**Eight-part take-out gripper tool**

**Who and why**
- We run one family of eight-cavity moulds in several plants. Parts that fall into a bin get scratched.
- We need a gripper tool for the take-out robot that lifts all eight mouldings out at once. Our own tool shop builds it.

**Volume and cost**
- 40 tools a year.
- Aim: under €3,500 each, parts and labour.

**The mouldings**
- Up to 50 g each, with a lug 6 to 7 mm high and 10 mm wide, at up to 80 °C.
- The moulding's body lies 10 to 30 mm in front of the lug's middle.
- Lugs stand in two columns, 192 mm between centres. Rows lie 294, 363, 462 and 531 mm below the wrist's centre.

**The robot**
- Wrist: eight M6 threads on a 55 mm circle, the first 22.5° off vertical; 31.5 mm spigot, 3 mm high; 6 mm dowel on the circle at the top, 5 mm high.
- Acceleration up to 10 m/s² in any direction.
- Two valved air hoses, 6 × 4 and 4 × 2.5 mm, at 0.5 MPa, 0.7 MPa at most.
- One three-wire lead: 24 V DC at up to 0.3 A, 0 V, one input.

**Must do**
- Pinch each lug with 7 N from each side at 0.5 MPa.
- Release each column separately.
- Signal "parts present" only when all four corner mouldings are there; those cavities stick most.
- Weigh 3 kg at most, without mouldings.
- Stay within 50 mm depth over the lowest 300 mm, which goes between the mould halves.
- Return to place within 1 mm after removal from the wrist.
- Let a failed gripper be changed with hand tools, its grip back within 0.5 mm, without re-teaching the robot.

**Duty**
- About a million cycles a year, in dry shop air up to 50 °C.

---

**What the lugs and the robot ask for**

The lugs are pinched from above and below. A 50 g moulding accelerated upward at 10 m/s² pushes down with 0.05 × (9.8 + 10) = 1.0 N, well below the 7 N of a jaw. A sideways start is worse: 0.5 N acts about 20 mm in front of the lug's middle and twists it with 10 N mm. At a friction of 0.2, two faces resist with 2 × 0.2 × 7 N × about 5 mm = 14 N mm, if they touch the lug over 10 × 15 mm. The jaws are therefore 15 mm deep.

Lugs vary by 1 mm, so each station must close until it meets its own lug. The lowest row hangs 531 mm from the wrist, where small angular errors grow large.

**Eight grippers, one flat carrier**

| Choice | Option | Outcome |
|---|---|---|
| Drive | One cylinder and a bar closing a column | Stops on a 7 mm lug and leaves 1 mm of air at a 6 mm lug |
| | Eight double-acting grippers | 16 hoses instead of 8 |
| | Eight grippers, spring closes | A spring of 11 N at most gives about 5 N a jaw |
| | **Eight grippers, air closes, spring opens** | 7 N a jaw, one hose each |
| Carrier | Frame of 30 mm profile | 30 + 16.4 gripper + 12 sensor bracket = 58 mm deep, over the 50 allowed |
| | 8 mm steel plate | About 4.3 kg before anything is fitted |
| | **8 mm aluminium plate** | About 1.5 kg |

I buy the MHZ2-10S. Designing and proving our own gripper for 320 units a year would not serve the cost aim. Its 10 mm bore less the 5 mm rod gives 58.9 mm² × 0.5 MPa = 29.5 N. The spring takes 11.1 N and the seals about 3 N, which leaves 7.7 N a jaw before lever losses; the rating is 7 N. At 0.7 MPa I design for 13 N.

The grippers lie flat and point outward in two columns. Their jaws close vertically, clear of the plate's edges.

**A plate that is thick enough, and no thicker**

The head is 145 mm wide to carry the gripper bodies. Above them the plate narrows to 100 mm, which saves 0.3 kg.

Thickness comes from the gripper joint: a 3 mm seat in front, a 3 mm counterbore behind and 2 mm between them. A 6 mm plate would leave nothing under the screw heads. A 12 mm plate adds 0.8 kg and breaks the 3 kg limit.

Bending is about stiffness. The loaded head, about 2.0 kg, pushes with 20 N at 10 m/s², 386 mm below the lowest wrist screws. With I = 100 × 8³/12 = 4,267 mm⁴, FL³/3EI gives 1.3 mm at the head's middle and about 2 mm at its lower end. Nominal stress at those screw holes stays under 10 MPa. The tool will sway briefly after each stop. A 10 mm plate would halve that but bring the tool to 2.9 kg, so I keep it in reserve.

**Keeping eight grips where the mould expects them**

On screws alone, 0.3 mm of radial play at 27.5 mm swings the lowest row by 0.3 × 531/27.5 = 5.8 mm. The plate therefore takes the wrist's spigot in a 31.5 H7 recess and its dowel in a 6 H7 hole. With 0.025 mm of play there, the swing is about 0.5 mm.

Each gripper sits in a seat 23.3 mm wide for its 23 mm body. The sides centre it within 0.15 mm and a rear shoulder squares it. Held by its two screws only, a jaw tip could wander 1.3 mm. Each seat lies in a wider recess, 1.5 mm deep.

**Jaws for a 6 to 7 mm lug**

The jaws stand 9 mm apart when open and would close to 5 mm. That gives a 7 mm lug 1 mm of entry room on each side, and leaves each jaw 0.5 mm of travel on a 6 mm lug. A channel straddles the finger, so the two M2.5 screws don't have to locate the jaw.

At 0.7 MPa the grip loads the finger guide with 13 N × 24 mm = 0.31 N m, to be checked against its maker's limit before ordering.

**Air in two halves**

A manifold sits in the 99 mm gap between the middle rows. One gallery feeds the left column and the other the right, so two hoses replace eight to the robot. Each M3 outlet feeds one gripper through a 4 mm hose, bent no tighter than R12.

The robot's hoses differ, and so do the inlet barbs: 2.5 mm bore on the left, 1.8 mm on the right. The right column has half the inlet area and will respond later.

**One signal from four corners**

Each corner gripper carries a diffuse fibre head that looks past the jaws, 15 mm in front of the lug's middle. The four amplifiers ride on the tool, so no fibre runs through the robot.

Their outputs pull low; joined directly, any one moulding would give the signal. Each output therefore switches a relay, and the four contacts lie in series. Supply current is 4 × (35 + 8) = 172 mA, plus the relay lamps.

Amplifiers and relays sit on the neck, outside the mould, where the supply hoses make the tool nearly 60 mm deep. The rail's stop has 0.4 mm to the relay block. A bent strip under the rail's own screws fits there.

**Making forty a year**

A jaw mould at, say, €15,000 would add €375 to each tool in the first year. Everything we make is cut from stock.

| Piece | Count | Material | Process | What it asks of the shape |
|---|---|---|---|---|
| Plate | 1 | 6061-T6 | Milled from both sides | Faces stay as rolled; seat corners relieved |
| Jaw | 16 | 7075-T6 | Milled, hard-anodised | Cross relief at the channel's end |
| Sensor bracket | 4 | 6061-T6 | Sawn from angle, milled, tapped | Constant L section |
| Manifold | 1 | 6061-T6 | Milled, drilled | Blind galleries from one end |
| Rail | 1 | 6063-T6 | Sawn, drilled | Standard 35 × 7.5 mm section |
| Rail stop | 1 | 5052-H32 | Laser-cut, bent | 1 mm inside bend radius |

Grippers, fittings, hoses, fibre units, amplifiers, relays and screws are bought.

**Building it and keeping it running**

1. Screw jaws and barb to each gripper, holding its fingers; add bracket and fibre head at the corners.
2. Push each gripper against its rear shoulder and screw it on from behind.
3. Fit the manifold, rail with stop, amplifiers and relay block.
4. Push on the hoses, route the fibres, wire and tie.
5. Leak-test, cycle, and set the amplifiers.

A gripper comes off with one hose and two screws. At a corner, the sensor bracket has two more screws and must be set again.

**Check against the brief**

| Target | Verdict |
|---|---|
| Rows and columns | Met: rows as given; grip centres 191.6 mm apart |
| 6 to 7 mm lug | Met: 9 mm open, 5 mm closed |
| 50 g at 10 m/s² | To be tested: a sideways start twists the lug with 10 N mm, against about 14 N mm of friction |
| 7 N a side at 0.5 MPa | Not shown: the gripper's rating is just 7 N, with no margin; to be measured at the lug, and if it falls short the gripper needs a larger bore |
| 0.7 MPa at most | Pressure ratings met at room temperature: grippers 0.7, hoses 0.8, barbs 1 MPa; the hoses' rating at 50 °C and the finger guides' load limit are to be checked |
| Columns release separately | Met: one gallery and one valved hose for each |
| Corner signal, 0.3 A | Wiring and current met: about 0.2 A with the relay lamps; detection to be tested on the mouldings |
| 3 kg | Met: 2.5 kg, estimated |
| 50 mm depth over lowest 300 mm | Met: about 41 mm over the hoses |
| Return within 1 mm | To be tested; about 0.5 mm calculated |
| Gripper change within 0.5 mm | To be tested: 0.3 mm of play in the seat, plus the tolerances of old and new gripper |
| A million cycles a year, 50 °C air, 80 °C lugs | To be tested |
| €3,500 | Not costed; bought grippers and no dies serve it, but suppliers' prices and shop hours must be added up before release |

Mouldings drop if the air fails, and a hot one can hit somebody below. No tool is released to a plant until a fence with interlocked gates closes off the robot's whole path there. This need is still missed. For each plant we have to work out how far the robot reaches and how far a moulding flies if it drops in mid-swing, which set the fence's line and height, and how an opened gate stops the robot. The model doesn't have this fence or its gates yet.

Weak spots that remain:
- The four inner mouldings aren't sensed.
- The head sways after a stop; the settling time needs a test.
- Fibres and coiled lead reach more than 40 mm beyond the neck's edges and can snag. One hose loops about 7 mm below the plate. This stays open: all three must be brought within the plate's outline, which takes an elbow fitting for the hose and a shifted rail for the fibres, or guarded before a tool goes out. The right supply hose must be tied up to the robot's arm, or it droops beside the mouldings.
- Spare wire loops hang over the lowest wrist screws and must be pushed aside for the key.

design.py (build123d, millimetres) builds the pieces and their assembly, and ends with product, the parts list, where each made piece names the folder of its shop programs. Part 1 of 2:

FILE: design.py
"""Take-out tool for an eight-cavity injection mould: eight bought single-acting parallel grippers on one plate."""
import math

from build123d import *


# ---------------------------------------------------------------- plate (x across, y along, z out of its face)
PLATE_L, NECK_W, HEAD_W, HEAD_L, CORNER_R = 600, 100, 145, 293, 10
PLATE_T = 8
EDGE = 0.5
WRIST_Y, WRIST_PCD, WRIST_HOLES, WRIST_D, WRIST_CSK = 558, 55, 8, 6.6, 8  # eight M6 to the robot's wrist
PILOT_D, PILOT_DEPTH = 31.5, 4  # H7 recess in the back for the wrist's spigot, as on an ISO 9409-1-50 flange
DOWEL_Y, DOWEL_D, DOWEL_DEPTH = WRIST_Y + WRIST_PCD / 2, 6, 5.5  # blind H7 hole in the back for the wrist's ISO 8734 dowel
FIRST_STATION, OUTER_PITCH, INNER_PITCH = 27, 69, 99
STATIONS = [FIRST_STATION + up for up in (2 * OUTER_PITCH + INNER_PITCH, OUTER_PITCH + INNER_PITCH, OUTER_PITCH, 0)]
POCKET_X, POCKET_W, POCKET_R = 24.5, 33, 5
POCKET_D = 1.5
NEST_D, NEST_PLAY, NEST_R, NEST_END = 3, 0.3, 2, 66  # in each pocket, a seat that centres the gripper's extruded body by its sides and squares it by its rear
REAR_X = 30.5
M3_CLEAR, M4_CLEAR = 3.4, 4.5
SINK_D, SINK_DEPTH = 6, 3  # gripper screws, from behind

# ---------------------------------------------------------------- bought gripper (x from its rear, y as the jaws move, z out of the plate)
# MHZ2-10S: 10 mm bore, air closes it and a spring opens it. It comes assembled, greased and with its guide preloaded.
BODY_L, BODY_W, BODY_T, BODY_EDGE = 37.8, 23, 16.4, 0.4
RECESS_W, RECESS_D = 10, 0.3
MOUNT_X, MOUNT_PITCH = 23, 16
MOUNT_THREAD, MOUNT_SCREW = 5.5, 6  # the M3 threads in the MHZ2-10's broad faces take a screw 5 deep at most
SIDE_X, SIDE_PITCH, SIDE_THREAD = 27, 11.4, 4  # spare M3 mounting threads in the narrow sides
PORT_X, PORT_Z = 19, 2.8  # M3 x 0.5 air port
VENT_X, PORT_THREAD, PORT_DRILL, ORIFICE_D = 8, 3.8, 5, 1
SWITCH_W, SWITCH_D = 4, 1  # groove for a position switch
BORE_D, BORE_END, ROD_D, SEAT_D, SEAT_END, LEAD_IN = 10, 20, 5, 12, 7, 0.3  # the bore is hard-anodised
CLIP_X, CLIP_GROOVE_D, CLIP_GROOVE_W, CLIP_T = 1.5, 12.5, 1.1, 1  # DIN 472, 12 x 1
SLOT_W, SLOT_X = 2.6, 30.3
PIVOT_X, ARM, PIN_D = 34.8, 7, 2
PIVOT_L, CROSS_L, RUN_PLAY = 16, 4.5, 0.02
STROKE = 2  # of the piston, and of each finger
WORK_BAR, TOP_BAR, GRIP, TOP_GRIP = 5, 7, 7, 13  # N on each jaw at the working and the highest pressure
RING_AREA, STROKE_TIME = math.pi / 4 * (BORE_D**2 - ROD_D**2), 0.025  # mm2, seconds
SWING = math.degrees(math.atan(STROKE / 2 / ARM))
CROSS_X, KNUCKLE_X, KNUCKLE_Y = PIVOT_X + STROKE / 2, PIVOT_X + ARM, ARM + STROKE / 2

CAP_X, CAP_L = CLIP_X + CLIP_T, 4.4  # the spring holds the cap against its circlip
CAP_PLAY, CAP_SEAL_AT, CAP_SEAL_W, CAP_SEAL_ROOT, CAP_RING = 0.05, 1.5, 1.3, 10.4, (10, 1)
PISTON_X, PISTON_L, PISTON_PLAY, ROD_PLAY = CAP_X + CAP_L + STROKE, 9.6, 0.1, 0.05
SPIGOT_D, MAGNET_AT, MAGNET_L, MAGNET_ID, MAGNET_OD = 8.6, 1.5, 3, 7.5, 9.6
# Both sliding seals are pneumatic U-cups, open toward the air; only a thin lip rubs, with 3 N in all under pressure and 1 N when vented
SEAL_AT, ROD_SEAL_X, SEAL_W, SEAL_ROOT = 6.1, 21.2, 2, 7.5
CUP_L, CUP_HEEL, CUP_PLAY, LIP_T, LIP_PRESS = 1.8, 0.7, 0.15, 0.3, 0.2
ROD_END, FORK_W, FORK_L = BODY_L - PISTON_X, 2.5, 4.8
BUMPER_OD, BUMPER_T = 8, BORE_END - PISTON_X - PISTON_L
SPRING_SEAT_D, CAP_POCKET, PISTON_POCKET = 5.5, 2, 8
SPRING_OD, SPRING_WIRE = 5.2, 0.6  # ten coils, 19.5 long when free, 1.17 N/mm: 8.8 N open and 11.1 N closed
SPRING_X, SPRING_L = CAP_X + CAP_L - CAP_POCKET, CAP_POCKET + STROKE + PISTON_POCKET

LEVER_W, LEVER_T, LEVER_L, LEVER_FILLET = 4.2, 2.4, 8, 1.1
FORK_AT, LAP_AT, LAP_T, KNUCKLE_D, LEVER_NECK = 6.8, 4.8, 1, 3, 2

GUIDE_L, GUIDE_W = 6, 29
GUIDE_WEB, WINDOW_L, WINDOW_W = 1.3, 20, 5.6
GUIDE_RELIEF = 0.1  # the body, not the guide, bears on plate and bracket
BALL_D, BALL_X, BALL_GAP, BALL_PITCH, ROW_BALLS = 2, 41.2, 0.6, 3.3, 3
ARCH_R = 0.52 * BALL_D  # the raceways are Gothic arches, which touch the balls at 45 degrees
CARRIAGE_T, CARRIAGE_X, CARRIAGE_IN, CARRIAGE_OUT, RACE_END = 6, 39.3, 2.6, 14.3, 0.5
FIX_Y, FIX_Z, FIX_CLEAR, FIX_SINK_D, FIX_SINK, NOSE_THREAD = 9.6, 6, 1.8, 3.2, 1.8, 4.5  # M1.6
BALL_Y, BALL_Z = (CARRIAGE_IN + CARRIAGE_OUT - STROKE) / 2, (CARRIAGE_T + BALL_GAP) / 2
FINGER_TIP, FINGER_IN, FINGER_T, FINGER_W = 57, 7.6, 4, 5
FINGER_OUT = FINGER_IN + FINGER_T
SHOULDER_IN, SHOULDER_OUT, FINGER_FILLET, FINGER_SLOT_X = 45, 44.3, 1.1, 43.6
JAW_SCREWS = (48.3, 54)  # M2.5

# ---------------------------------------------------------------- jaws and sensors, in the gripper's coordinates
JAW_ROOT, JAW_STEP, JAW_SLOPE, JAW_TIP = 45.5, 57.1, 59, 73.5
JAW_GRIP, JAW_NOSE, JAW_CHEEK, JAW_BACK, JAW_T = 4.5, 8, 8, 15.6, 15
JAW_RELIEF, JAW_PLAY, JAW_HOLE, JAW_R, JAW_LEAD_IN = 3, 0.1, 2.7, 0.6, 0.5

BRACKET_X, BRACKET_L, BRACKET_W, BRACKET_T = 18, 30, 25, 2
UPRIGHT_T, UPRIGHT_H, UPRIGHT_CORNER, ADJUST, EYE_H = 3, 12, 2, 10, 6.8
HEAD_TIP, HEAD_THREAD, SLEEVE_X, SLEEVE_END, SLEEVE_D = 56, 13.5, 9, 42.5, 4.2  # M3 diffuse fibre head
AXIS_H = BODY_T / 2 - NEST_D
PORT_H, FIBRE_H = AXIS_H + PORT_Z, AXIS_H + BODY_T / 2 + EYE_H

# ---------------------------------------------------------------- manifold and fittings
MANIFOLD_Y, MANIFOLD_L, MANIFOLD_W, MANIFOLD_R = 107.5, 60, 30, 2
MANIFOLD_T = 15
GALLERY_X, MANIFOLD_FIX, OUTLET_PITCH = 7.5, 7.5, 10
OUTLETS = [MANIFOLD_L - OUTLET_PITCH * k for k in (1, 2, 3, 4)]  # M3 x 0.5
GALLERY_D, GALLERY_L, INLET_THREAD, OUTLET_THREAD = 4.2, 43, 5.5, 4  # M5 inlets
MANIFOLD_SINK_D, MANIFOLD_SINK = 8, 5.5
GASKET_T = 0.5
#             thread, its length, across flats, hexagon's height, stem, barb, stem's length, bore
BARB_M3 = (3, 3.3, 4.5, 2, 2.5, 3, 5.5, 1.5)
BARB_M5_4 = (5, 4.3, 7, 3, 2.5, 3, 7, 1.8)
BARB_M5_6 = (5, 4.3, 7, 3, 4, 4.6, 7, 2.5)

# ---------------------------------------------------------------- electrics
RAIL_X, RAIL_Y, RAIL_L, RAIL_FIX = -8, 450.5, 42, 25
RAIL_W, RAIL_BASE, RAIL_H, RAIL_T = 35, 27, 7.5, 1  # EN 60715 top-hat rail
AMP_LEFT, AMP_RIGHT, AMP_W, AMP_PITCH, HOOK = -35, 29.5, 10, 10.2, 0.5
AMP_FOOT, AMP_DECK, AMP_TOP, SOCKET_HS, LEAD_H = 4, 32, 35.5, (19.3, 23.7), 13
AMPS = [RAIL_Y + AMP_PITCH * k for k in (1.5, 0.5, -0.5, -1.5)]
STOP_W, STOP_H, STOP_T, STOP_R, STOP_CORNER, STOP_PLAY = 20, 10, 1, 1, 2, 0.3  # end stops of the amplifiers
STOP_SPAN = AMPS[0] - AMPS[-1] + AMP_W + 2 * STOP_PLAY
AMP_LAMP_X, AMP_KNOB_X, AMP_SET_X, AMP_SWITCH_X = -25.5, 6, 9.3, 14.5
AMP_BAR_X, AMP_BAR_PITCH, AMP_BARS = -18, 1.7, 7
ADAPTER_L, ADAPTER_D, SOCKET_D, SOCKET_L, BUSH_L = 11.5, 4, 2.2, 10, 4
BLOCK_X, BLOCK_Y, BLOCK_L, BLOCK_W = 0.5, 494, 79, 43
BLOCK_FOOT, BLOCK_WELL, BLOCK_H, LOWER_H, UPPER_H = 5, 20.5, 35, 13, 25
BLOCK_FIXES = [(-33.5, -17.7), (33.5, 17.7)]
UPPER_X, LOWER_X, TERMINAL_PITCH, BARRIER_T, BARRIER_H = 22.2, 33, 9, 1.2, 6
RELAY_X, RELAY_PITCH, RELAY_SIZE, SOCKET_T = 2, 10.1, (20, 10, 10), 4
RELAY_PINS, SOCKET_PEGS = [(-8.9, -3.8), (-8.9, 3.8), (1.3, 3.8), (8.9, 3.8)], [(RELAY_X, -15), (RELAY_X, 15)]
LAMP_X, LAMP_D, LAMP_RIDGE, BACK_RIDGE = -13.6, 3, (-16.8, -10.3), (14.3, 17)
CATCH_PITCH, CATCH_SIZE = (37.6, 40), (3, 1.2, 3)  # windows over the catches of the block's base
LUG_T, LUG_NECK, LUG_L, LUG_AXIS = 0.8, 5, 15.3, 1.7
FIBRE_D, WIRE_D, WIRE_BEND, CABLE_D = 1.2, 1.3, 4.4, 4
COIL_X, COIL_Y, COIL_H, COIL_R, COIL_OVAL, COIL_TURNS = 62.5, 461, 36, 34.5, 2.5, 4
TIE_W, TIE_T, TIE_HEAD = 2.5, 0.9, 4.4
HANG = 8

SIDES = {"L": -1, "R": 1}
UP = (Align.CENTER, Align.CENTER, Align.MIN)
DOWN = (Align.CENTER, Align.CENTER, Align.MAX)
CUT = Mode.SUBTRACT
RELAYS = [RELAY_PITCH * k for k in (1.5, 0.5, -0.5, -1.5)]
# Each terminal of the relay block: side, tier (0 lower, 1 upper), channel from the top, and its screw's place.
TERMINALS = {
    (s, tier, k): (s * x, TERMINAL_PITCH * (1.5 - k - shift * s), h)
    for s in (-1, 1) for tier, (x, shift, h) in enumerate([(LOWER_X, 0.5, LOWER_H), (UPPER_X, 0, UPPER_H)]) for k in range(4)
}
PLATE_MOUNTS = [(s * (REAR_X + MOUNT_X), y + v * MOUNT_PITCH / 2) for s in (-1, 1) for y in STATIONS for v in (-1, 1)]
PLATE_TAPS = (
    [(s * GALLERY_X, MANIFOLD_Y + MANIFOLD_FIX) for s in (-1, 1)]
    + [(RAIL_X, RAIL_Y + s * RAIL_FIX / 2) for s in (-1, 1)]
    + [(BLOCK_X + x, BLOCK_Y + y) for x, y in BLOCK_FIXES]
)
PLATE_OUTLINE = [
    (-HEAD_W / 2, 0), (-HEAD_W / 2, HEAD_L), (-NECK_W / 2, HEAD_L), (-NECK_W / 2, PLATE_L),
    (NECK_W / 2, PLATE_L), (NECK_W / 2, HEAD_L), (HEAD_W / 2, HEAD_L), (HEAD_W / 2, 0),
]
# Half the rim of a gripper's seat, from the plate's edge inward, as (x, y, radius): room for the guide, the side, a relief for the corner, the rear.
NEST_SIDE, NEST_RELIEF = (BODY_W + NEST_PLAY) / 2, REAR_X - NEST_R - EDGE
NEST_RIM = [
    (NEST_END, POCKET_W / 2, NEST_R), (NEST_END, NEST_SIDE, 0),
    (NEST_RELIEF, NEST_SIDE, NEST_R), (NEST_RELIEF, NEST_SIDE - 2 * NEST_R - EDGE, NEST_R), (REAR_X, NEST_SIDE - 2 * NEST_R - EDGE, 0),
]
NEST_RIM += [(x, -y, r) for x, y, r in reversed(NEST_RIM)]
FINGER_OUTLINE = [
    (CARRIAGE_X, CARRIAGE_IN), (CARRIAGE_X, CARRIAGE_OUT), (SHOULDER_OUT, CARRIAGE_OUT), (SHOULDER_OUT, FINGER_OUT),
    (FINGER_TIP, FINGER_OUT), (FINGER_TIP, FINGER_IN), (SHOULDER_IN, FINGER_IN), (SHOULDER_IN, CARRIAGE_IN),
]
FINGER_RADII = {
    (SHOULDER_OUT, CARRIAGE_OUT): FINGER_FILLET, (SHOULDER_OUT, FINGER_OUT): FINGER_FILLET, (SHOULDER_IN, FINGER_IN): FINGER_FILLET,
    (FINGER_TIP, FINGER_OUT): LEAD_IN, (FINGER_TIP, FINGER_IN): LEAD_IN,
}
JAW_OUTLINE = [
    (JAW_ROOT, JAW_CHEEK), (JAW_ROOT, JAW_BACK), (JAW_SLOPE, JAW_BACK), (JAW_TIP, JAW_NOSE),
    (JAW_TIP, JAW_GRIP), (JAW_STEP, JAW_GRIP), (JAW_STEP, JAW_CHEEK),
]
RAIL_SECTION = [(RAIL_BASE / 2, 0), (RAIL_BASE / 2, RAIL_H - RAIL_T), (RAIL_W / 2, RAIL_H - RAIL_T), (RAIL_W / 2, RAIL_H),
                (RAIL_BASE / 2 - RAIL_T, RAIL_H), (RAIL_BASE / 2 - RAIL_T, RAIL_T)]
RAIL_SECTION += [(-x, z) for x, z in reversed(RAIL_SECTION)]


# ================================================================ features
def drilled(mouths, way, d, depth, point=140, lead=0.0):
    """Drills from each mouth along `way`: the full diameter to `depth`, then the drill's point; `lead` chamfers the mouth."""
    tip = d / 2 / math.tan(math.radians(point / 2))
    with Locations(*[Plane(mouth, z_dir=way) for mouth in mouths]):
        Cylinder(d / 2, depth, align=UP, mode=CUT)
        if lead:
            Cone(d / 2 + lead, d / 2, lead, align=UP, mode=CUT)
        if point < 180:
            with Locations((0, 0, depth)):
                Cone(d / 2, 0, tip, align=UP, mode=CUT)


def tapped(mouths, way, d, pitch, thread, depth, lead=0.0):
    drilled(mouths, way, d - pitch, depth)
    drilled(mouths, way, d, thread, 180, lead)


def block(x, y, z, mode=Mode.ADD):
    """A box between pairs of coordinates."""
    with Locations((sum(x) / 2, sum(y) / 2, sum(z) / 2)):
        Box(abs(x[1] - x[0]), abs(y[1] - y[0]), abs(z[1] - z[0]), mode=mode)


def both(size):
    return -size / 2, size / 2


def groove(d, root, at, width):
    """The corners of a turned groove, as (radius, z)."""
    return [(d / 2, at), (root / 2, at), (root / 2, at + width), (d / 2, at + width)]


def turned(profile):
    with BuildPart() as part:
        with BuildSketch(Plane.XZ):
            Polygon(*profile, align=None)
        revolve(axis=Axis.Z)
    return part.part


def ring(bore, outside, height):
    with BuildPart() as part:
        with BuildSketch():
            Circle(outside / 2)
            Circle(bore / 2, mode=CUT)
        extrude(amount=height)
    return part.part


def near(vertices, *points):
    return [v for v in vertices if any(math.dist((v.X, v.Y), p) < 0.01 for p in points)]


# ================================================================ made pieces
def make_plate():
    with BuildPart() as plate:
        with BuildSketch() as outline:
            Polygon(*reversed(PLATE_OUTLINE), align=None)
            fillet(outline.vertices(), CORNER_R)
        extrude(amount=-PLATE_T)
        with BuildSketch():
            with Locations(*[(s * HEAD_W / 2, y) for s in (-1, 1) for y in STATIONS]):
                RectangleRounded(HEAD_W - 2 * POCKET_X, POCKET_W, POCKET_R)
        extrude(amount=-POCKET_D, mode=CUT)
        faces = plate.faces().sort_by(Axis.Z)
        chamfer(faces[-1].edges() + faces[0].edges(), EDGE)
        with BuildSketch(mode=Mode.PRIVATE) as nest:
            Polygon((HEAD_W, NEST_RIM[0][1]), *[p[:2] for p in NEST_RIM], (HEAD_W, NEST_RIM[-1][1]), align=None)
            fillet(near(nest.vertices(), *[(x, y) for x, y, r in NEST_RIM if r]), NEST_R)
        with BuildSketch():
            with Locations(*[(0, y) for y in STATIONS]), PolarLocations(0, 2):
                add(nest.sketch)
        extrude(amount=-NEST_D, mode=CUT)
        rims = plate.edges(Select.NEW).filter_by(Plane.XY).group_by(Axis.Z)[-1]
        chamfer(rims.filter_by_position(Axis.X, 1 - NEST_END, NEST_END - 1), LEAD_IN)
        with Locations((0, WRIST_Y)), PolarLocations(WRIST_PCD / 2, WRIST_HOLES, 180 / WRIST_HOLES):
            CounterSinkHole(WRIST_D / 2, WRIST_CSK / 2, counter_sink_angle=90)
        drilled([(0, WRIST_Y, -PLATE_T)], (0, 0, 1), PILOT_D, PILOT_DEPTH, 180, EDGE)
        drilled([(0, DOWEL_Y, -PLATE_T)], (0, 0, 1), DOWEL_D - 0.2, DOWEL_DEPTH + 0.6, 180)
        drilled([(0, DOWEL_Y, -PLATE_T)], (0, 0, 1), DOWEL_D, DOWEL_DEPTH, 180, EDGE)
        with Locations(*[Plane((x, y, -PLATE_T), z_dir=(0, 0, -1)) for x, y in PLATE_MOUNTS]):
            CounterBoreHole(M3_CLEAR / 2, SINK_D / 2, SINK_DEPTH)
        with Locations(*PLATE_TAPS):
            Hole(4 / 2)
    return plate.part


def make_jaw():
    """In the gripper's coordinates, standing open. Its channel straddles the finger."""
    with BuildPart() as jaw:
        with BuildSketch() as outline:
            Polygon(*reversed(JAW_OUTLINE), align=None)
            fillet(near(outline.vertices(), *JAW_OUTLINE[1:5]), JAW_R)
        extrude(amount=JAW_T / 2, both=True)
        block((JAW_STEP - JAW_RELIEF, JAW_STEP), (JAW_CHEEK, FINGER_OUT), both(JAW_T), CUT)
        block((JAW_ROOT, JAW_STEP), (JAW_CHEEK, FINGER_OUT), both(FINGER_W + JAW_PLAY), CUT)
        mouth = jaw.edges().filter_by(Axis.X).filter_by_position(Axis.Y, JAW_CHEEK, JAW_CHEEK).filter_by_position(Axis.Z, -FINGER_W, FINGER_W)
        chamfer(mouth, JAW_LEAD_IN)
        drilled([(x, FINGER_OUT, 0) for x in JAW_SCREWS], (0, 1, 0), JAW_HOLE, JAW_BACK - FINGER_OUT, 180)
    return jaw.part


def make_sensor_bracket():
    """Its heel lies along y at the origin; the foot runs back along -x."""
    with BuildPart() as bracket:
        block((-BRACKET_L, 0), both(BRACKET_W), (0, BRACKET_T))
        block((-UPRIGHT_T, 0), both(BRACKET_W), (0, UPRIGHT_H))
        chamfer(bracket.edges().filter_by(Axis.X).group_by(Axis.Z)[-1], UPRIGHT_CORNER)
        with BuildSketch():
            with Locations((MOUNT_X + ADJUST / 2 - BRACKET_X - BRACKET_L, 0)), GridLocations(0, MOUNT_PITCH, 1, 2):
                SlotCenterToCenter(ADJUST, M3_CLEAR)
        extrude(amount=BRACKET_T, mode=CUT)
        drilled([(0, 0, EYE_H)], (-1, 0, 0), 3, UPRIGHT_T, 180)
    return bracket.part


def make_manifold():
    """Two blind galleries, each with one inlet and four outlets."""
    middle = MANIFOLD_T / 2
    with BuildPart() as manifold:
        with BuildSketch():
            RectangleRounded(MANIFOLD_W, MANIFOLD_L, MANIFOLD_R, align=(Align.CENTER, Align.MIN))
        extrude(amount=MANIFOLD_T)
        with Locations((0, MANIFOLD_FIX, MANIFOLD_T)), GridLocations(2 * GALLERY_X, 0, 2, 1):
            CounterBoreHole(M4_CLEAR / 2, MANIFOLD_SINK_D / 2, MANIFOLD_SINK)
        chamfer(manifold.faces().sort_by(Axis.Z)[-1].edges(), EDGE)
        for s in (-1, 1):
            tapped([(s * GALLERY_X, MANIFOLD_L, middle)], (0, -1, 0), 5, 5 - GALLERY_D, INLET_THREAD, GALLERY_L)
            tapped([(s * MANIFOLD_W / 2, y, middle) for y in OUTLETS], (-s, 0, 0), 3, 0.5, OUTLET_THREAD, MANIFOLD_W / 2 - GALLERY_X)
    return manifold.part


def make_rail():
    with BuildPart() as rail:
        with BuildSketch(Plane.XZ):
            Polygon(*RAIL_SECTION, align=None)
        extrude(amount=RAIL_L / 2, both=True)
        with GridLocations(0, RAIL_FIX, 1, 2):
            Hole(M4_CLEAR / 2)
    return rail.part


def make_rail_stop():
    """A strip that lies in the rail under its two screws; its ends are turned up and hold the amplifiers between them."""
    with BuildPart() as stop:
        with BuildSketch(Plane.YZ) as section:
            Rectangle(STOP_SPAN + 2 * STOP_T, STOP_H, align=(Align.CENTER, Align.MIN))
            with Locations((0, STOP_T)):
                Rectangle(STOP_SPAN, STOP_H, align=(Align.CENTER, Align.MIN), mode=CUT)
            fillet(near(section.vertices(), *[(y, 0) for y in both(STOP_SPAN + 2 * STOP_T)]), STOP_R + STOP_T)
            fillet(near(section.vertices(), *[(y, STOP_T) for y in both(STOP_SPAN)]), STOP_R)
        extrude(amount=STOP_W / 2, both=True)
        fillet(stop.edges().filter_by(Axis.Y).group_by(Axis.Z)[-1], STOP_CORNER)
        with GridLocations(0, RAIL_FIX, 1, 2):
            Hole(M4_CLEAR / 2)
    return stop.part


# ================================================================ the bought gripper
def make_gripper_body():
    with BuildPart() as body:
        with BuildSketch(Plane.YZ) as section:
            Rectangle(BODY_W, BODY_T)
            chamfer(section.vertices(), BODY_EDGE)
            with Locations((0, BODY_T / 2), (0, -BODY_T / 2)):
                Rectangle(RECESS_W, 2 * RECESS_D, mode=CUT)
            with Locations((-BODY_W / 2, 0)):
                Rectangle(2 * SWITCH_D, SWITCH_W, mode=CUT)
        extrude(amount=BODY_L)
        # cylinder: cap seat, circlip groove, bore, and the rod guide with its seal's groove
        with BuildSketch():
            Polygon(
                (0, 0), (0, SEAT_D / 2 + LEAD_IN), (LEAD_IN, SEAT_D / 2),
                *[(x, r) for r, x in groove(SEAT_D, CLIP_GROOVE_D, CLIP_X, CLIP_GROOVE_W)],
                (SEAT_END, SEAT_D / 2), (SEAT_END, BORE_D / 2 + LEAD_IN), (SEAT_END + LEAD_IN, BORE_D / 2), (BORE_END, BORE_D / 2),
                (BORE_END, ROD_D / 2 + LEAD_IN), (BORE_END + LEAD_IN, ROD_D / 2),
                *[(x, r) for r, x in groove(ROD_D, SEAL_ROOT, ROD_SEAL_X, SEAL_W)], (BODY_L, ROD_D / 2), (BODY_L, 0), align=None,
            )
        revolve(axis=Axis.X, mode=CUT)
        block((SLOT_X, BODY_L), both(BODY_W), both(SLOT_W), CUT)
        for s in (-1, 1):
            face = s * BODY_T / 2
            tapped([(MOUNT_X, y, face) for y in both(MOUNT_PITCH)], (0, 0, -s), 3, 0.5, MOUNT_THREAD, BODY_T / 2 + 1, LEAD_IN)
            drilled([(PIVOT_X, y, face) for y in (-ARM, ARM)], (0, 0, -s), PIN_D, BODY_T / 2, 180, LEAD_IN)
            tapped([(SIDE_X, s * BODY_W / 2, z) for z in both(SIDE_PITCH)], (0, -s, 0), 3, 0.5, SIDE_THREAD, SIDE_THREAD + 1)
            tapped([(BODY_L, y, s * FIX_Z) for y in (-FIX_Y, FIX_Y)], (-1, 0, 0), 1.6, 0.35, NOSE_THREAD, NOSE_THREAD + 1)
        ports = [(x, BODY_W / 2, PORT_Z) for x in (PORT_X, VENT_X)]
        tapped(ports, (0, -1, 0), 3, 0.5, PORT_THREAD, PORT_DRILL)
        drilled(ports, (0, -1, 0), ORIFICE_D, BODY_W / 2 - PORT_Z)
    return body.part


def make_piston():
    """Piston and rod in one, along z from its rear face."""
    head, rod = BORE_D - PISTON_PLAY, ROD_D - ROD_PLAY
    with BuildPart() as piston:
        with BuildSketch(Plane.XZ):
            Polygon(
                (0, PISTON_POCKET), (SPRING_SEAT_D / 2, PISTON_POCKET), (SPRING_SEAT_D / 2, 0),
                (SPIGOT_D / 2 - LEAD_IN, 0), (SPIGOT_D / 2, LEAD_IN), (SPIGOT_D / 2, MAGNET_AT),
                *groove(head, MAGNET_ID, MAGNET_AT, MAGNET_L)[1:], *groove(head, SEAL_ROOT, SEAL_AT, SEAL_W),
                (head / 2, PISTON_L - LEAD_IN), (head / 2 - LEAD_IN, PISTON_L), (rod / 2, PISTON_L),
                (rod / 2, ROD_END - LEAD_IN), (rod / 2 - LEAD_IN, ROD_END), (0, ROD_END), align=None,
            )
        revolve(axis=Axis.Z)
        block(both(FORK_W), both(ROD_D), (ROD_END - FORK_L, ROD_END), CUT)
        drilled([(-ROD_D / 2, 0, CROSS_X - PISTON_X)], (1, 0, 0), PIN_D, ROD_D, 180)
    return piston.part


def make_end_cap():
    d = SEAT_D - CAP_PLAY
    with BuildPart() as cap:
        with BuildSketch(Plane.XZ):
            Polygon(
                (0, 0), (d / 2, 0), *groove(d, CAP_SEAL_ROOT, CAP_SEAL_AT, CAP_SEAL_W),
                (d / 2, CAP_L - LEAD_IN), (d / 2 - LEAD_IN, CAP_L), (0, CAP_L), align=None,
            )
        revolve(axis=Axis.Z)
        drilled([(0, 0, CAP_L)], (0, 0, -1), SPRING_SEAT_D, CAP_POCKET, 180)
    return cap.part


def make_return_spring():
    return ring(SPRING_OD - 2 * SPRING_WIRE, SPRING_OD, SPRING_L)


def make_bumper():
    return ring(ROD_D - ROD_PLAY, BUMPER_OD, BUMPER_T)


def make_lip_seal(seat, face):
    """A U-cup, open toward +z. It sits on the diameter `seat`, and its lip is drawn into the diameter `face` that it wipes."""
    out, root, wall = math.copysign(1, face - seat), seat / 2, face / 2
    heel, lip = wall - out * CUP_PLAY, wall + out * LIP_PRESS
    return turned([
        (root, 0), (heel, 0), (heel, CUP_HEEL), (lip, CUP_L), (lip - out * LIP_T, CUP_L), (heel - out * LIP_T, CUP_HEEL),
        (root + out * LIP_T, CUP_HEEL), (root + out * LIP_T, CUP_L), (root, CUP_L),
    ])


def make_lever():
    """Bell crank about its pivot: the knuckle along +x drives a finger, the half-lapped fork along -y rides on the rod's cross pin."""
    half, reach = LEVER_W / 2, math.hypot(ARM, STROKE / 2)
    with BuildPart() as lever:
        with BuildSketch() as outline:
            arm = [(half, -half), (LEVER_W, -LEVER_NECK / 2), (reach, -LEVER_NECK / 2)]
            Polygon((-half, half), (-half, -LEVER_L), (half, -LEVER_L), *arm, *[(x, -y) for x, y in reversed(arm)], align=None)
            fillet(near(outline.vertices(), (half, -half)), LEVER_FILLET)
            fillet(near(outline.vertices(), (-half, half)), half)
            with Locations((reach, 0)):
                Circle(KNUCKLE_D / 2)
            Circle((PIN_D + RUN_PLAY) / 2, mode=CUT)
            with Locations((0, -FORK_AT - LEVER_L / 2)):
                SlotCenterToCenter(LEVER_L, PIN_D + RUN_PLAY, rotation=90, mode=CUT)
        extrude(amount=LEVER_T / 2, both=True)
        block(both(LEVER_W), (-LEVER_L, -LAP_AT), (LAP_T - LEVER_T / 2, LEVER_T / 2), CUT)
    return lever.part


def raceway(side):
    """The section of a raceway that lies above (1) or below (-1) a ball at the origin."""
    shift = (ARCH_R - BALL_D / 2) / math.sqrt(2)
    with BuildSketch() as arch:
        for mode, x in ((Mode.ADD, shift), (Mode.INTERSECT, -shift)):
            with Locations((x, -side * shift)):
                Circle(ARCH_R, mode=mode)
    return arch.sketch


def make_guide():
    """One channel across the body's nose, with a raceway in each wall and a window for the levers."""
    with BuildPart() as guide:
        block((BODY_L, BODY_L + GUIDE_L), both(GUIDE_W), both(BODY_T - 2 * GUIDE_RELIEF))
        chamfer(guide.edges().filter_by(Axis.X), BODY_EDGE)
        block((BODY_L + GUIDE_WEB, BODY_L + GUIDE_L), both(GUIDE_W), both(CARRIAGE_T + 2 * BALL_GAP), CUT)
        block((BODY_L, BODY_L + GUIDE_WEB), both(WINDOW_L), both(WINDOW_W), CUT)
        for s in (-1, 1):
            extrude(Plane.XZ * Pos(BALL_X, s * BALL_Z) * raceway(s), GUIDE_W, both=True, mode=CUT)
        with Locations(Plane.YZ.offset(BODY_L + GUIDE_L)), GridLocations(2 * FIX_Y, 2 * FIX_Z, 2, 2):
            CounterBoreHole(FIX_CLEAR / 2, FIX_SINK_D / 2, FIX_SINK)
    return guide.part


def make_finger():
    """In the gripper's coordinates, standing open."""
    with BuildPart() as finger:
        with BuildSketch() as outline:
            Polygon(*reversed(FINGER_OUTLINE), align=None)
            for corner, radius in FINGER_RADII.items():
                fillet(near(outline.vertices(), corner), radius)
        extrude(amount=CARRIAGE_T / 2, both=True)
        block((CARRIAGE_X, FINGER_SLOT_X), [KNUCKLE_Y + y for y in both(KNUCKLE_D + RUN_PLAY)], both(SLOT_W), CUT)
        for s in (-1, 1):
            block((SHOULDER_IN, FINGER_TIP), (CARRIAGE_IN, CARRIAGE_OUT), (s * FINGER_W / 2, s * CARRIAGE_T / 2), CUT)
            # the stop plates that close each raceway's ends are one with the finger
            race = Plane.XZ.offset(RACE_END - CARRIAGE_OUT) * Pos(BALL_X, s * BALL_Z) * raceway(-s)
            extrude(race, CARRIAGE_OUT - CARRIAGE_IN - 2 * RACE_END, dir=(0, -1, 0), mode=CUT)
        drilled([(x, FINGER_OUT, 0) for x in JAW_SCREWS], (0, -1, 0), 2.5, FINGER_T, 180)
    return finger.part


# ================================================================ other bought pieces
def hex_socket(across, top, depth):
    add(Solid.extrude(Face(Wire.make_polygon(
        [Vector(across / math.sqrt(3), 0, top).rotate(Axis.Z, 60 * k) for k in range(6)])), (0, 0, -depth)), mode=CUT)


def make_cap_screw(d, length):
    head, key = {1.6: (3, 1.5), 2.5: (4.5, 2), 3: (5.5, 2.5), 4: (7, 3)}[d]
    with BuildPart() as screw:
        Cylinder(head / 2, d, align=UP)
        chamfer(screw.edges().sort_by(Axis.Z)[-1], d / 10)
        Cylinder(d / 2, length, align=DOWN)
        hex_socket(key, d, 0.55 * d)
    return screw.part


def make_button_screw():
    with BuildPart() as screw:
        add(turned([(0, -8), (2, -8), (2, 0), (3.8, 0), (3.8, 0.33), (3.45, 0.88), (1.55, 2.2), (0, 2.2)]))
        hex_socket(2.5, 2.2, 1.3)
    return screw.part


def make_pin(d, length):
    with BuildPart() as pin:
        Cylinder(d / 2, length, align=UP)
        chamfer(pin.edges().filter_by(GeomType.CIRCLE), d / 10)
    return pin.part


def make_ball():
    with BuildPart() as ball:
        Sphere(BALL_D / 2)
    return ball.part


def make_o_ring(bore, cord):
    with BuildPart() as seal:
        Torus((bore + cord) / 2, cord / 2)
    return seal.part


def make_circlip():
    with BuildPart() as clip:
        with BuildSketch():
            Circle(CLIP_GROOVE_D / 2)
            with Locations((0, 0.3)):
                Circle(4.9, mode=CUT)
            with PolarLocations(4.3, 2, 60, 60):
                Circle(1.5)
                Circle(1.5 / 2, mode=CUT)
            Polygon((0, 0), (1.4, 7), (-1.4, 7), align=None, mode=CUT)
        extrude(amount=CLIP_T)
    return clip.part


def make_barb(d, thread, flats, height, stem, crest, length, bore):
    """Its shoulder is z = 0, its thread points to -z."""
    tip = height + length
    with BuildPart() as barb:
        with BuildSketch():
            RegularPolygon(flats / 2, 6, major_radius=False)
        extrude(amount=height)
        with BuildSketch(Plane.XZ):
            Polygon((0, -thread), (d / 2, -thread), (d / 2, 0), (stem / 2, 0), (stem / 2, tip - 4), (crest / 2, tip - 4), (stem / 2, tip - 2),
                    (crest / 2, tip - 2), (stem / 2 - 0.1, tip), (0, tip), align=None)
        revolve(axis=Axis.Z)
        Hole(bore / 2)
    return barb.part


def make_vent_plug():
    with BuildPart() as plug:
        Cylinder(3 / 2, 3, align=DOWN)
        hex_socket(1.5, 0, 1.5)
        Hole(0.8 / 2)
    return plug.part


def make_thin_nut():
    with BuildPart() as nut:
        with BuildSketch():
            RegularPolygon(5.5 / 2, 6, major_radius=False)
            Circle(3 / 2, mode=CUT)
        extrude(amount=1.5)
    return nut.part


def make_fibre_head():
    """Its tip is z = 0; the two fibres leave its tail."""
    return turned([(0, 0), (1.3, 0), (1.5, -0.2), (1.5, -HEAD_THREAD - 4), (1.3, -HEAD_THREAD - 4), (1.3, -HEAD_THREAD), (0, -HEAD_THREAD)])


def make_amplifier():
    """Its origin is the middle of the rail's underside."""
    wide, inner = both(AMP_W), both(AMP_W - 2)
    with BuildPart() as case:
        block((AMP_LEFT, AMP_RIGHT), wide, (AMP_FOOT, AMP_DECK))
        chamfer(case.edges().filter_by(Axis.Z), 0.5)
        # the rail's seat: two hooks with lead-ins, one of them on a sprung leg
        hook = [(RAIL_W / 2 + 0.5, AMP_FOOT), (RAIL_W / 2 - HOOK, RAIL_H - RAIL_T - 0.4), (RAIL_W / 2 - HOOK, RAIL_H - RAIL_T), (RAIL_W / 2, RAIL_H - RAIL_T), (RAIL_W / 2, RAIL_H)]
        with BuildSketch(Plane.XZ):
            Polygon(*hook, *[(-x, z) for x, z in reversed(hook)], align=None)
        extrude(amount=AMP_W, both=True, mode=CUT)
        block((-RAIL_W / 2, -RAIL_W / 2 + 0.8), wide, (RAIL_H, RAIL_H + 9), CUT)
        block((-RAIL_W / 2 - 3, -RAIL_W / 2 - 1.5), wide, (AMP_FOOT, RAIL_H + 9), CUT)
        with Locations((AMP_BAR_X, 0, AMP_DECK)), GridLocations(AMP_BAR_PITCH, 0, AMP_BARS, 1):
            Box(AMP_BAR_PITCH - 0.5, AMP_W - 4, 0.4, align=DOWN, mode=CUT)  # level bar
        drilled([(AMP_SET_X, 0, AMP_DECK)], (0, 0, -1), 1.2, 0.4, 180)  # the trimmer's index
        block((-11.5, 1), inner, (AMP_DECK - 0.8, AMP_DECK), CUT)  # display
        block((24.5, 28), inner, (AMP_DECK, AMP_DECK + 1))  # mode key
        drilled([(AMP_LEFT, 0, h) for h in SOCKET_HS], (1, 0, 0), SOCKET_D, SOCKET_L, 180)
        with Locations(Plane((AMP_RIGHT, 0, LEAD_H), z_dir=(1, 0, 0))):
            Cone(3.4, 2.8, BUSH_L, align=UP)
            Cylinder(CABLE_D / 2 + 0.05, BUSH_L, align=UP, mode=CUT)
    return case.part


def make_amplifier_lock():
    """The lever that locks the fibres in their sockets."""
    with BuildPart() as lock:
        block((AMP_LEFT + 1, -29), both(AMP_W - 2.4), (0, 2))
        for x in (-32.5, -31):
            block((x, x + 0.5), both(AMP_W), (1.6, 2), CUT)
    return lock.part


def make_amplifier_knob():
    with BuildPart() as knob:
        Cylinder(2, 1.6, align=UP)
        block(both(0.7), both(4), (0.8, 1.6), CUT)
    return knob.part


def make_amplifier_switch():
    with BuildPart() as switch:
        with BuildSketch():
            RectangleRounded(8, 3.6, 1)
        extrude(amount=0.8)
        block((-2.5, 0), both(2.4), (0.8, 1.8))
    return switch.part


def make_amplifier_cover():
    with BuildPart() as cover:
        block((AMP_LEFT, AMP_RIGHT), both(AMP_W), (0, AMP_TOP - AMP_DECK))
        fillet(cover.edges().filter_by(Axis.Y).group_by(Axis.Z)[-1], 2)
        block((AMP_LEFT + 0.9, AMP_RIGHT - 0.9), both(AMP_W - 1.6), (0, AMP_TOP - AMP_DECK - 1.2), CUT)
    return cover.part


def make_fibre_adapter():
    bore = FIBRE_D / 2 + 0.05
    return turned([(bore, -SOCKET_L), (SOCKET_D / 2, -SOCKET_L), (SOCKET_D / 2, 0), (ADAPTER_D / 2, 0), (ADAPTER_D / 2, ADAPTER_L), (bore, ADAPTER_L)])


def make_relay_block():
    wide = both(BLOCK_W)
    with BuildPart() as base:
        block(both(BLOCK_L), wide, (0, BLOCK_FOOT))
        block(both(2 * (UPPER_X + LUG_NECK)), wide, (0, UPPER_H))
        for ridge in (LAMP_RIDGE, BACK_RIDGE):
            block(ridge, wide, (0, BLOCK_H))
        block((LAMP_RIDGE[1], BACK_RIDGE[0]), wide, (BLOCK_WELL, BLOCK_H), CUT)
        for (s, tier, _), (x, y, h) in TERMINALS.items():
            root, end = (BACK_RIDGE[0] + 2, UPPER_X + LUG_NECK + 1) if tier else (UPPER_X, BLOCK_L / 2)
            block((s * root, x + s * LUG_NECK), (y - TERMINAL_PITCH / 2, y + TERMINAL_PITCH / 2), (0, h))
            for wall in (y - TERMINAL_PITCH / 2, y + TERMINAL_PITCH / 2):
                block((s * root, s * end), (wall - BARRIER_T / 2, wall + BARRIER_T / 2), (0, h + BARRIER_H))
        with Locations((0, 0, UPPER_H)), GridLocations(*CATCH_PITCH, 2, 2):
            Box(*CATCH_SIZE, align=DOWN, mode=CUT)
        drilled(TERMINALS.values(), (0, 0, -1), 3.5, 7, 180)
        drilled([(x, y, BLOCK_WELL) for x, y in SOCKET_PEGS], (0, 0, -1), 3, 4.5, 180)
        drilled([(LAMP_X, y, BLOCK_H) for y in RELAYS], (0, 0, -1), LAMP_D, 3, 180)
        drilled([(x, y, BLOCK_FOOT) for x, y in BLOCK_FIXES], (0, 0, -1), M4_CLEAR, BLOCK_FOOT, 180)
    return base.part


def make_relay_socket():
    with BuildPart() as socket:
        block((LAMP_RIDGE[1], BACK_RIDGE[0]), both(BLOCK_W - 1.6), (0, SOCKET_T))
        with Locations(*SOCKET_PEGS):
            Cylinder(3 / 2, 4, align=DOWN)
        drilled([(RELAY_X + x, y + v, SOCKET_T) for y in RELAYS for x, v in RELAY_PINS], (0, 0, -1), 1, 3.5, 180)
    return socket.part


def make_relay():
    with BuildPart() as relay:
        Box(*RELAY_SIZE, align=UP)
        chamfer(relay.edges().group_by(Axis.Z)[-1], 0.4)
        with Locations(*RELAY_PINS):
            Cylinder(1 / 2, 3.3, align=DOWN)
        drilled([(x, -3, RELAY_SIZE[2]) for x in (-7, -3.5)], (0, 0, -1), 1.2, 0.3, 180)
        block((8, 9), both(2), (RELAY_SIZE[2] - 0.3, RELAY_SIZE[2]), CUT)  # the case's gate
    return relay.part


def make_lamp(d, height):
    with BuildPart() as lamp:
        Cylinder(d / 2, height, align=UP)
        fillet(lamp.edges().sort_by(Axis.Z)[-1], d / 3)
    return lamp.part


def make_terminal_screw():
    """M3.5, with its captive square washer."""
    with BuildPart() as screw:
        Box(6.6, 6.6, 0.8, align=UP)
        Cylinder(2.9, 3.2, align=UP)
        fillet(screw.edges().sort_by(Axis.Z)[-1], 1.2)
        Cylinder(3.5 / 2, 5.5, align=DOWN)
        for x, y in ((4, 0.9), (0.9, 4)):
            block(both(x), both(y), (1.9, 3.2), CUT)
    return screw.part


def make_lug():
    """A fork about its screw, with the crimp barrel along +x."""
    with BuildPart() as lug:
        with BuildSketch():
            Polygon((-3, -3), (3, -3), (LUG_NECK, -1.2), (LUG_NECK, 1.2), (3, 3), (-3, 3), align=None)
            with Locations((-2, 0)):
                SlotCenterToCenter(4, 3.7, mode=CUT)
        extrude(amount=LUG_T)
        with BuildSketch(Plane((LUG_NECK - 0.8, 0, LUG_AXIS), z_dir=(1, 0, 0))):
            Circle(LUG_AXIS)
            Circle(1, mode=CUT)
        extrude(amount=5.5)
    return lug.part


def make_lug_sleeve():
    length = LUG_L - LUG_NECK
    return turned([(LUG_AXIS, 0), (2.3, 0), (2.3, 4), (2.7, 5), (2.7, length), (2.1, length), (LUG_AXIS, 5)])


def make_splice():
    return turned([(0, 14), (1.6, 13.6), (1.9, 7), (3.2, 5), (3.2, 0), (2.6, 0), (2.6, 4.6), (1.3, 6.6), (1.3, 12), (0, 12)])


def make_tie(wide, high, corner, tail, lean):
    """A band round a bundle that runs along y, with its head and tail toward +x."""
    neck = wide / 2 + TIE_T / 2
    with BuildPart() as tie:
        with BuildSketch(Plane.XZ):
            RectangleRounded(wide + 2 * TIE_T, high + 2 * TIE_T, corner + TIE_T)
            RectangleRounded(wide, high, corner, mode=CUT)
        extrude(amount=TIE_W / 2, both=True)
        with BuildSketch():
            with Locations((neck + TIE_HEAD / 2, 0)):
                RectangleRounded(TIE_HEAD, TIE_HEAD, 1)
        extrude(amount=TIE_HEAD / 2.5, both=True)
        if tail:
            with BuildSketch(Plane.XY.shift_origin((neck + TIE_HEAD / 2, 0, 0)).rotated((0, 0, lean))):
                Polygon((0, -TIE_W / 2), (tail - 8, -TIE_W / 2), (tail, -0.5), (tail, 0.5), (tail - 8, TIE_W / 2), (0, TIE_W / 2), align=None)
            extrude(amount=TIE_T / 2, both=True)
    return tie.part


def make_tube(d, bore, start, bends, end=None):
    """A hose from one barb through its bends to another, or to a free end. A barb is (root, way, length)."""
    tip = lambda barb: Vector(barb[0]) + Vector(barb[1]) * barb[2]
    last = -Vector(end[1]) if end else (Vector(bends[-1]) - Vector(bends[-2])).normalized()
    with BuildLine() as run:
        Line(start[0], tip(start))
        Spline(tip(start), *bends, *([tip(end)] if end else []), tangents=[start[1], last], tangent_scalars=[1, 1])
        if end:
            Line(tip(end), end[0])
    mouths = Plane(start[0], z_dir=start[1]), Plane(end[0] if end else bends[-1], z_dir=last)
    walls = [Shell.sweep(Wire.make_circle(size / 2, mouths[0]), run.wire()) for size in (d, bore)]
    rims = [Face(Wire.make_circle(d / 2, mouth), [Wire.make_circle(bore / 2, mouth)]) for mouth in mouths]
    with BuildPart() as tube:
        add(Solid(Shell([*walls[0].faces(), *walls[1].faces(), *rims])))
    return tube.part


# ================================================================ runs of tube, fibre and wire, in the plate's coordinates
def barb_seat(face, way, barb):
    """Where a hose starts on a fitting: its root, its way and the length that the stem holds straight."""
    return tuple(Vector(face) + Vector(way) * (GASKET_T + barb[3])), way, barb[6] + 0.5


OUTLET_FACES = {(side, k): ((s * MANIFOLD_W / 2, MANIFOLD_Y + y, MANIFOLD_T / 2), (s, 0, 0)) for side, s in SIDES.items() for k, y in enumerate(OUTLETS)}
INLET_FACES = {side: ((s * GALLERY_X, MANIFOLD_Y + MANIFOLD_L, MANIFOLD_T / 2), (0, 1, 0)) for side, s in SIDES.items()}
PORT_FACES = {f"{side}{k + 1}": ((s * (REAR_X + PORT_X), y + s * BODY_W / 2, PORT_H), (0, s, 0)) for side, s in SIDES.items() for k, y in enumerate(STATIONS)}
# Each gripper's outlet on the manifold, counted from the top, and the bends of its tube, none of them under R12.
BRANCHES = {
    "L1": (3, [(-33, 131, 6.5), (-38.5, 141.5, 5), (-38, 156.5, 6), (-33, 173, 5), (-28, 183.5, 10), (-29.5, 198, 17), (-41, 228, 16.5), (-47, 234, 11)]),
    "L2": (2, [(-31.5, 136.5, 9), (-39, 134.5, 11), (-50.5, 136.5, 11.5), (-58, 150, 9.5), (-55.5, 159.5, 9)]),
    "L3": (0, [(-32, 155, 9), (-38.5, 145.5, 14.5), (-41, 133, 19.5), (-40.5, 122.5, 19.5), (-32, 105.5, 20.5), (-23.5, 90, 17.5), (-12.5, 67.5, 15), (-11.5, 56, 13), (-15, 48.5, 12), (-27, 43.5, 10.5), (-38.5, 47.5, 10), (-48, 62.5, 9)]),
    "L4": (1, [(-32, 145, 9), (-37.5, 137, 14.5), (-36, 127, 19.5), (-31, 114, 22.5), (-19.5, 93, 18.5), (-8.5, 68.5, 15), (-5.5, 44.5, 16), (-10.5, 17, 16.5), (-19, 4, 11.5), (-28, -4, 8.5), (-41.5, -5, 8), (-47.5, 0, 8)]),
    "R1": (3, [(31, 129.5, 7), (41, 150.5, 3.5), (38.5, 163, 5.5), (27.5, 184, 4.5), (16, 205.5, 10), (7, 225, 13.5), (7.5, 242.5, 10.5), (10, 268, 8), (15.5, 285, 9.5), (24, 295, 9), (37.5, 298, 9), (47, 292, 8.5)]),
    "R2": (2, [(31.5, 140, 6.5), (36.5, 147.5, 4), (32.5, 165.5, 3.5), (27, 179.5, 12.5), (17.5, 198.5, 14.5), (9.5, 223.5, 18), (12.5, 232.5, 17), (20.5, 238, 15), (30.5, 238, 13), (38.5, 234, 11), (47.5, 223.5, 8.5)]),
    "R3": (0, [(36, 158, 9), (46, 155.5, 10), (53, 146, 10), (52, 129.5, 9)]),
    "R4": (1, [(33.5, 147.5, 8.5), (43, 141.5, 9.5), (45.5, 132, 10), (37, 117.5, 11.5), (29, 109.5, 12.5), (26.5, 94.5, 12), (29.5, 80, 11), (35.5, 69, 10.5)]),
}
SUPPLIES = {
    "L": (6, 4, BARB_M5_6, [(-5.5, 199, 11), (1.5, 224.5, 16), (7, 247.5, 19), (15, 283, 20), (21, 323.5, 24), (32, 358.5, 30), (46, 389.5, 37), (75.5, 428.5, 46), (93, 447.5, 47.5), (109, 469, 46), (119, 489, 44), (121.5, 501.5, 43)]),
    "R": (4, 2.5, BARB_M5_4, [(6, 201, 13), (5.5, 224, 20), (5, 246.5, 26), (7.5, 281, 28), (13.5, 321, 30), (24, 353, 35), (36.5, 379.5, 42), (57.5, 402.5, 47), (78.9, 424.1, 46), (99.5, 438, 43), (121.5, 448, 39), (151.5, 456.5, 37),
                              (179.5, 454, 36), (207.5, 439.5, 35), (226.5, 414.5, 34), (235, 383, 33), (231, 343, 32), (214, 307, 31), (186.5, 277, 30), (155, 251.5, 30), (117.5, 236, 30)]),
}
# Each sensed gripper's amplifier, counted from the top, and the way of its pair of fibres.
FIBRES = {
    "L1": (3, [(-27.5, 268, 20), (-21, 281, 20), (-26.5, 300.5, 20), (-34, 320.5, 19), (-49.5, 343.5, 18), (-70.4, 378, 16), (-75, 396.5, 18), (-75, 417, 20), (-68, 430.5, 21.4)]),
    "R1": (0, [(22.5, 261.5, 17.8), (3.5, 261, 15), (-9, 263.5, 16), (-18.5, 270, 18), (-23.3, 280, 20), (-25.5, 307, 20), (-33.5, 331, 19), (-50.5, 351, 18), (-71.5, 377.3, 16), (-79.5, 394, 17), (-82, 416, 18), (-78, 442.5, 20), (-68.5, 461, 21)]),
    "L4": (1, [(-21, 27.5, 17), (-10, 35.5, 12), (-7, 50.5, 9.5), (-11.2, 67.8, 11.3), (-15, 87, 5.5), (-18.5, 118, 2.5), (-21.5, 151, 2.5), (-23, 181.5, 10.5), (-25.5, 202, 19.5), (-31.2, 216.8, 20), (-30.5, 236, 21), (-28.5, 256, 20),
               (-26.9, 280, 20), (-31.5, 306.5, 19), (-48, 338, 17), (-73.6, 376, 16), (-86.5, 399, 16), (-91, 418.5, 17), (-84.5, 438, 19), (-70, 451, 21)]),
    "R4": (2, [(23.5, 31, 19), (7, 42, 15), (-3.5, 54.5, 11), (-9.8, 68.2, 11.3), (-14, 87, 6), (-17.5, 118, 3), (-19, 151, 2.5), (-20.5, 181.5, 11), (-24.5, 201.5, 19), (-29.9, 217.2, 20), (-29, 236, 21), (-25, 256, 20),
               (-25.6, 280, 20), (-29.5, 307, 19), (-46.5, 339, 17), (-72.5, 376.7, 16), (-84.5, 396.5, 16), (-88.5, 416, 18), (-83, 434, 20), (-70.5, 443, 21)]),
}

# Cable ties: the band's inside (wide, high, corner), the tail's length and lean; then each copy's middle and turn.
TIES = {
    "Fibre tie": ((7.4, 3, 1, 0, 0), [((-72, 377, 16), 32), ((-24.1, 280, 20), 0)]),
    "Wire tie": ((4.4, 4.4, 1.6, 0, 0), [((-49, 517.5, 24), 135), ((32.5, 521, 26), 85)]),
    "Branch tie": ((7.8, 4.1, 1.6, 0, 0), [((-32.5, 216.5, 20), 18)]),
    "Lower tie": ((8.4, 7, 2, 0, 0), [((-10.5, 68, 13.3), 15)]),
    "Middle tie": ((13, 10, 3, 0, 0), [((5, 224, 17), -5)]),
    "Top coil tie": ((21, 8.6, 2, 83, -7), [((63, 490.8, 38), 68)]),
    "Side coil tie": ((18, 8.4, 2, 36, 0), [((46, 436.8, 38), -123)]),
    "Supply tie": ((22.5, 19.2, 2, 24, 0), [((73.6, 432, 39.4), -60)]),  # also takes the lowest amplifier's lead, to relieve the terminals
    "Tube tie": ((11.4, 6.2, 2.5, 66, 26), [((80.2, 430.2, 46.1), -50)]),
}

SPLICE, SPLICE_TURN = (59, 524.5, 22), 27
# Each amplifier's lead, to the end of its sheath behind the coil.
LEADS = [
    [(41, 465, 15), (54, 470, 21), (60, 483, 26), (60, 494, 26)],
    [(44, 456, 16), (58, 464, 24), (64, 481, 27), (64, 494, 27)],
    [(44, 443, 16), (58, 448, 22), (65, 464, 21), (66, 482, 22), (66, 494, 23)],
    [(42, 434, 16), (56, 434, 26), (69.7, 438.8, 32), (78, 451, 31), (76, 467, 29), (69.5, 482, 27), (68, 494, 27)],
]


def world(p, lift=HANG):
    """From the plate's coordinates: the tool hangs with its wide end down and faces -y. A direction takes no lift."""
    x, y, h = p
    return [round(v, 3) for v in (x, -h, y + lift)]


def cable(d, finish, points, start, end):
    """A cable through its points, which leaves along `start` and arrives along `end`."""
    run = Edge.make_spline([Vector(p) for p in points], [Vector(start).normalized(), Vector(end).normalized()], scale=False)
    count = max(round(run.length / (3 * d + 2)), 2)
    return {"d": d, "finish": finish, "through": [["tool", world(run @ (k / count)), world(run % (k / count), 0)] for k in range(count + 1)]}


def straight(lead, start=0.0, end=0.0):
    """Lengthens a cable straight on at its ends, into the parts that hold them."""
    through = lead["through"]
    past = lambda step, by: [step[0], [round(p + by * w, 3) for p, w in zip(step[1], step[2])], step[2]]
    return {**lead, "through": [past(through[0], -start)] * bool(start) + through + [past(through[-1], end)] * bool(end)}


def fibres():
    for name, (amp, bends) in FIBRES.items():
        s, y = SIDES[name[0]], STATIONS[int(name[1]) - 1]
        for twin, socket in zip(both(FIBRE_D + 0.05), SOCKET_HS):
            points = [(s * (REAR_X + SLEEVE_X - 1), y, FIBRE_H + twin), *[(x, v, h + twin) for x, v, h in bends], (RAIL_X + AMP_LEFT - ADAPTER_L - 1, AMPS[amp], socket)]
            yield straight(cable(FIBRE_D, "black plastic", points, (-s, 0, 0), (1, 0, 0)), SLEEVE_END - SLEEVE_X + 1, ADAPTER_L + SOCKET_L + 1)


def wire(colour, corners):
    """A single core: straight from corner to corner, and bent round each."""
    corners = [Vector(p) for p in corners]
    ways = [(b - a).normalized() for a, b in zip(corners, corners[1:])]
    run = [(corners[0], ways[0])]
    for corner, before, after in zip(corners[1:], ways, ways[1:]):
        half = math.radians(before.get_angle(after)) / 2
        reach, bulge = WIRE_BEND * math.tan(half), WIRE_BEND * (1 / math.cos(half) - 1)
        crown = [(corner + (after - before).normalized() * bulge, (before + after).normalized())] * (half > 0.4)
        run += [(corner - before * reach, before), *crown, (corner + after * reach, after)]
    return {"d": WIRE_D, "finish": f"{colour} plastic", "through": [["tool", world(p), world(w, 0)] for p, w in (*run, (corners[-1], ways[-1]))]}


def barrel(s, tier, k):
    """Where a wire ends in a terminal's lug."""
    x, y, h = TERMINALS[s, tier, k]
    return BLOCK_X + x + s * LUG_NECK, BLOCK_Y + y, h + LUG_AXIS


def wiring():
    before = lambda end, x: (x, *end[1:])
    spliced = [Vector(SPLICE) + Vector(along, 0, 0).rotate(Axis.Z, SPLICE_TURN) for along in (-9, 10)]
    plus, first, last = barrel(1, 1, 0), barrel(-1, 0, 0), barrel(-1, 1, 3)
    # the robot's lead, coiled in two layers, and its bare ends
    steps, coil = 8 * COIL_TURNS, []
    for k in range(1, 2 * steps + 1):
        r, turn = COIL_R - (COIL_TURNS - 0.6) * CABLE_D * (1 - abs(k / steps - 1)), math.radians(80 - 45 * k)
        coil.append((COIL_X + r * math.cos(turn), COIL_Y + (r + COIL_OVAL) * math.sin(turn), COIL_H + CABLE_D * min(max((k - steps) / 6 + 0.5, 0), 1)))
    inner, outer = (44, 519, 29), (78, 495, COIL_H + CABLE_D)
    yield cable(CABLE_D, "black rubber", [inner, (54, 507.5, 33), (67, 498, COIL_H), *coil, outer], (1, -1, 0.2), (1, -0.2, 0))
    yield wire("brown", [outer, (92, 492.5, 41), (118, 500.5, 42)])
    yield wire("black", [outer, (95, 492.5, 39), (115, 502, 40)])
    yield wire("blue", [outer, (92, 494, 42), (103, 489.5, 43), (103, 500, 44)])
    # +24 V by a spare loop to the coils, and on to the first contact; the signal back from the last; 0 V by a spare loop to the splice
    fan = [inner, (41.5, 521.5, 28.5)]
    yield wire("brown", [*fan, (35, 522, 26.9), (28, 522.5, 26.9), (-3, 538.5, 28), (-7, 536, 16), (22, 524, 25.3), (29, 522, 25.3), (38, 521, 25.3), (48, 516, 24), before(plus, 48), plus])
    yield wire("brown", [plus, before(plus, 44), (44, 518, 25), (36, 519.6, 26), (29, 520, 26), (-12, 523.5, 23), (-45, 521, 23.5), (-55, 512, 24), before(first, -55), first])
    yield wire("black", [*fan, (36, 521, 26), (28, 521.5, 26), (12, 524, 25), (-20, 525, 25), (-45, 522, 24.6), (-54, 513, 24.6), (-53, 495, 30), before(last, -48), last])
    yield wire("blue", [*fan, (35, 520.7, 27.3), (28, 521.3, 27.3), (9, 534, 29), (4, 530.5, 17), (22, 523, 24.5), (29, 520.8, 24.6), (38, 520, 24.6), *spliced])
    for k in range(3):
        # the contacts in series on the left, +24 V from coil to coil on the right
        for a, b, x in ((barrel(-1, 1, k), barrel(-1, 0, k + 1), -55.5), (barrel(1, 1, k), barrel(1, 1, k + 1), 43)):
            yield wire("brown", [a, before(a, x), before(b, x), b])
    for k, (*bends, end) in enumerate(LEADS):
        # each amplifier's lead: brown to its coil's plus, black to the coil's minus, blue to the splice
        yield straight(cable(CABLE_D, "black rubber", [(RAIL_X + AMP_RIGHT + BUSH_L + 1, AMPS[k], LEAD_H), *bends, end], (1, 0, 0), (0, 1, 0)), BUSH_L + 1)
        (x, y, h), high, low = end, barrel(1, 1, k), barrel(1, 0, k)
        if k:
            top = y + 16 - 2 * k
            yield wire("brown", [end, (x, top, h), (46 + 1.5 * k, top, high[2]), before(high, 46 + 1.5 * k), high])
            yield wire("black", [end, (x, top - 2, h), (x - 6, top - 2, low[2]), before(low, x - 6), low])
        else:
            yield wire("brown", [end, before(high, x), high])
            yield wire("black", [end, (x, low[1], h), before(low, x), low])
        spare = [(76, 520.5, 20), (72.5, 526, 31), spliced[0] + Vector(0, 0, 10)] * (k == 0)
        yield wire("blue", [end, (x, y + 6, h), (58 - 2 * k, 510 - k, 20), *spare, *spliced])


if __name__ == "__main__":
    FACE = Pos(0, 0, HANG) * Plane.XZ.location
    along_x, outward = Rot(0, 90, 0), lambda face, way: Plane(face, z_dir=way).location
    grippers = {
        f"{side}{k + 1}": FACE * Pos(s * REAR_X, y, AXIS_H) * Rot(0, 0, 90 - 90 * s) for side, s in SIDES.items() for k, y in enumerate(STATIONS)
    }
    whole = list(grippers.values())
    halves = [place * Rot(turn, 0, 0) for place in whole for turn in (0, 180)]
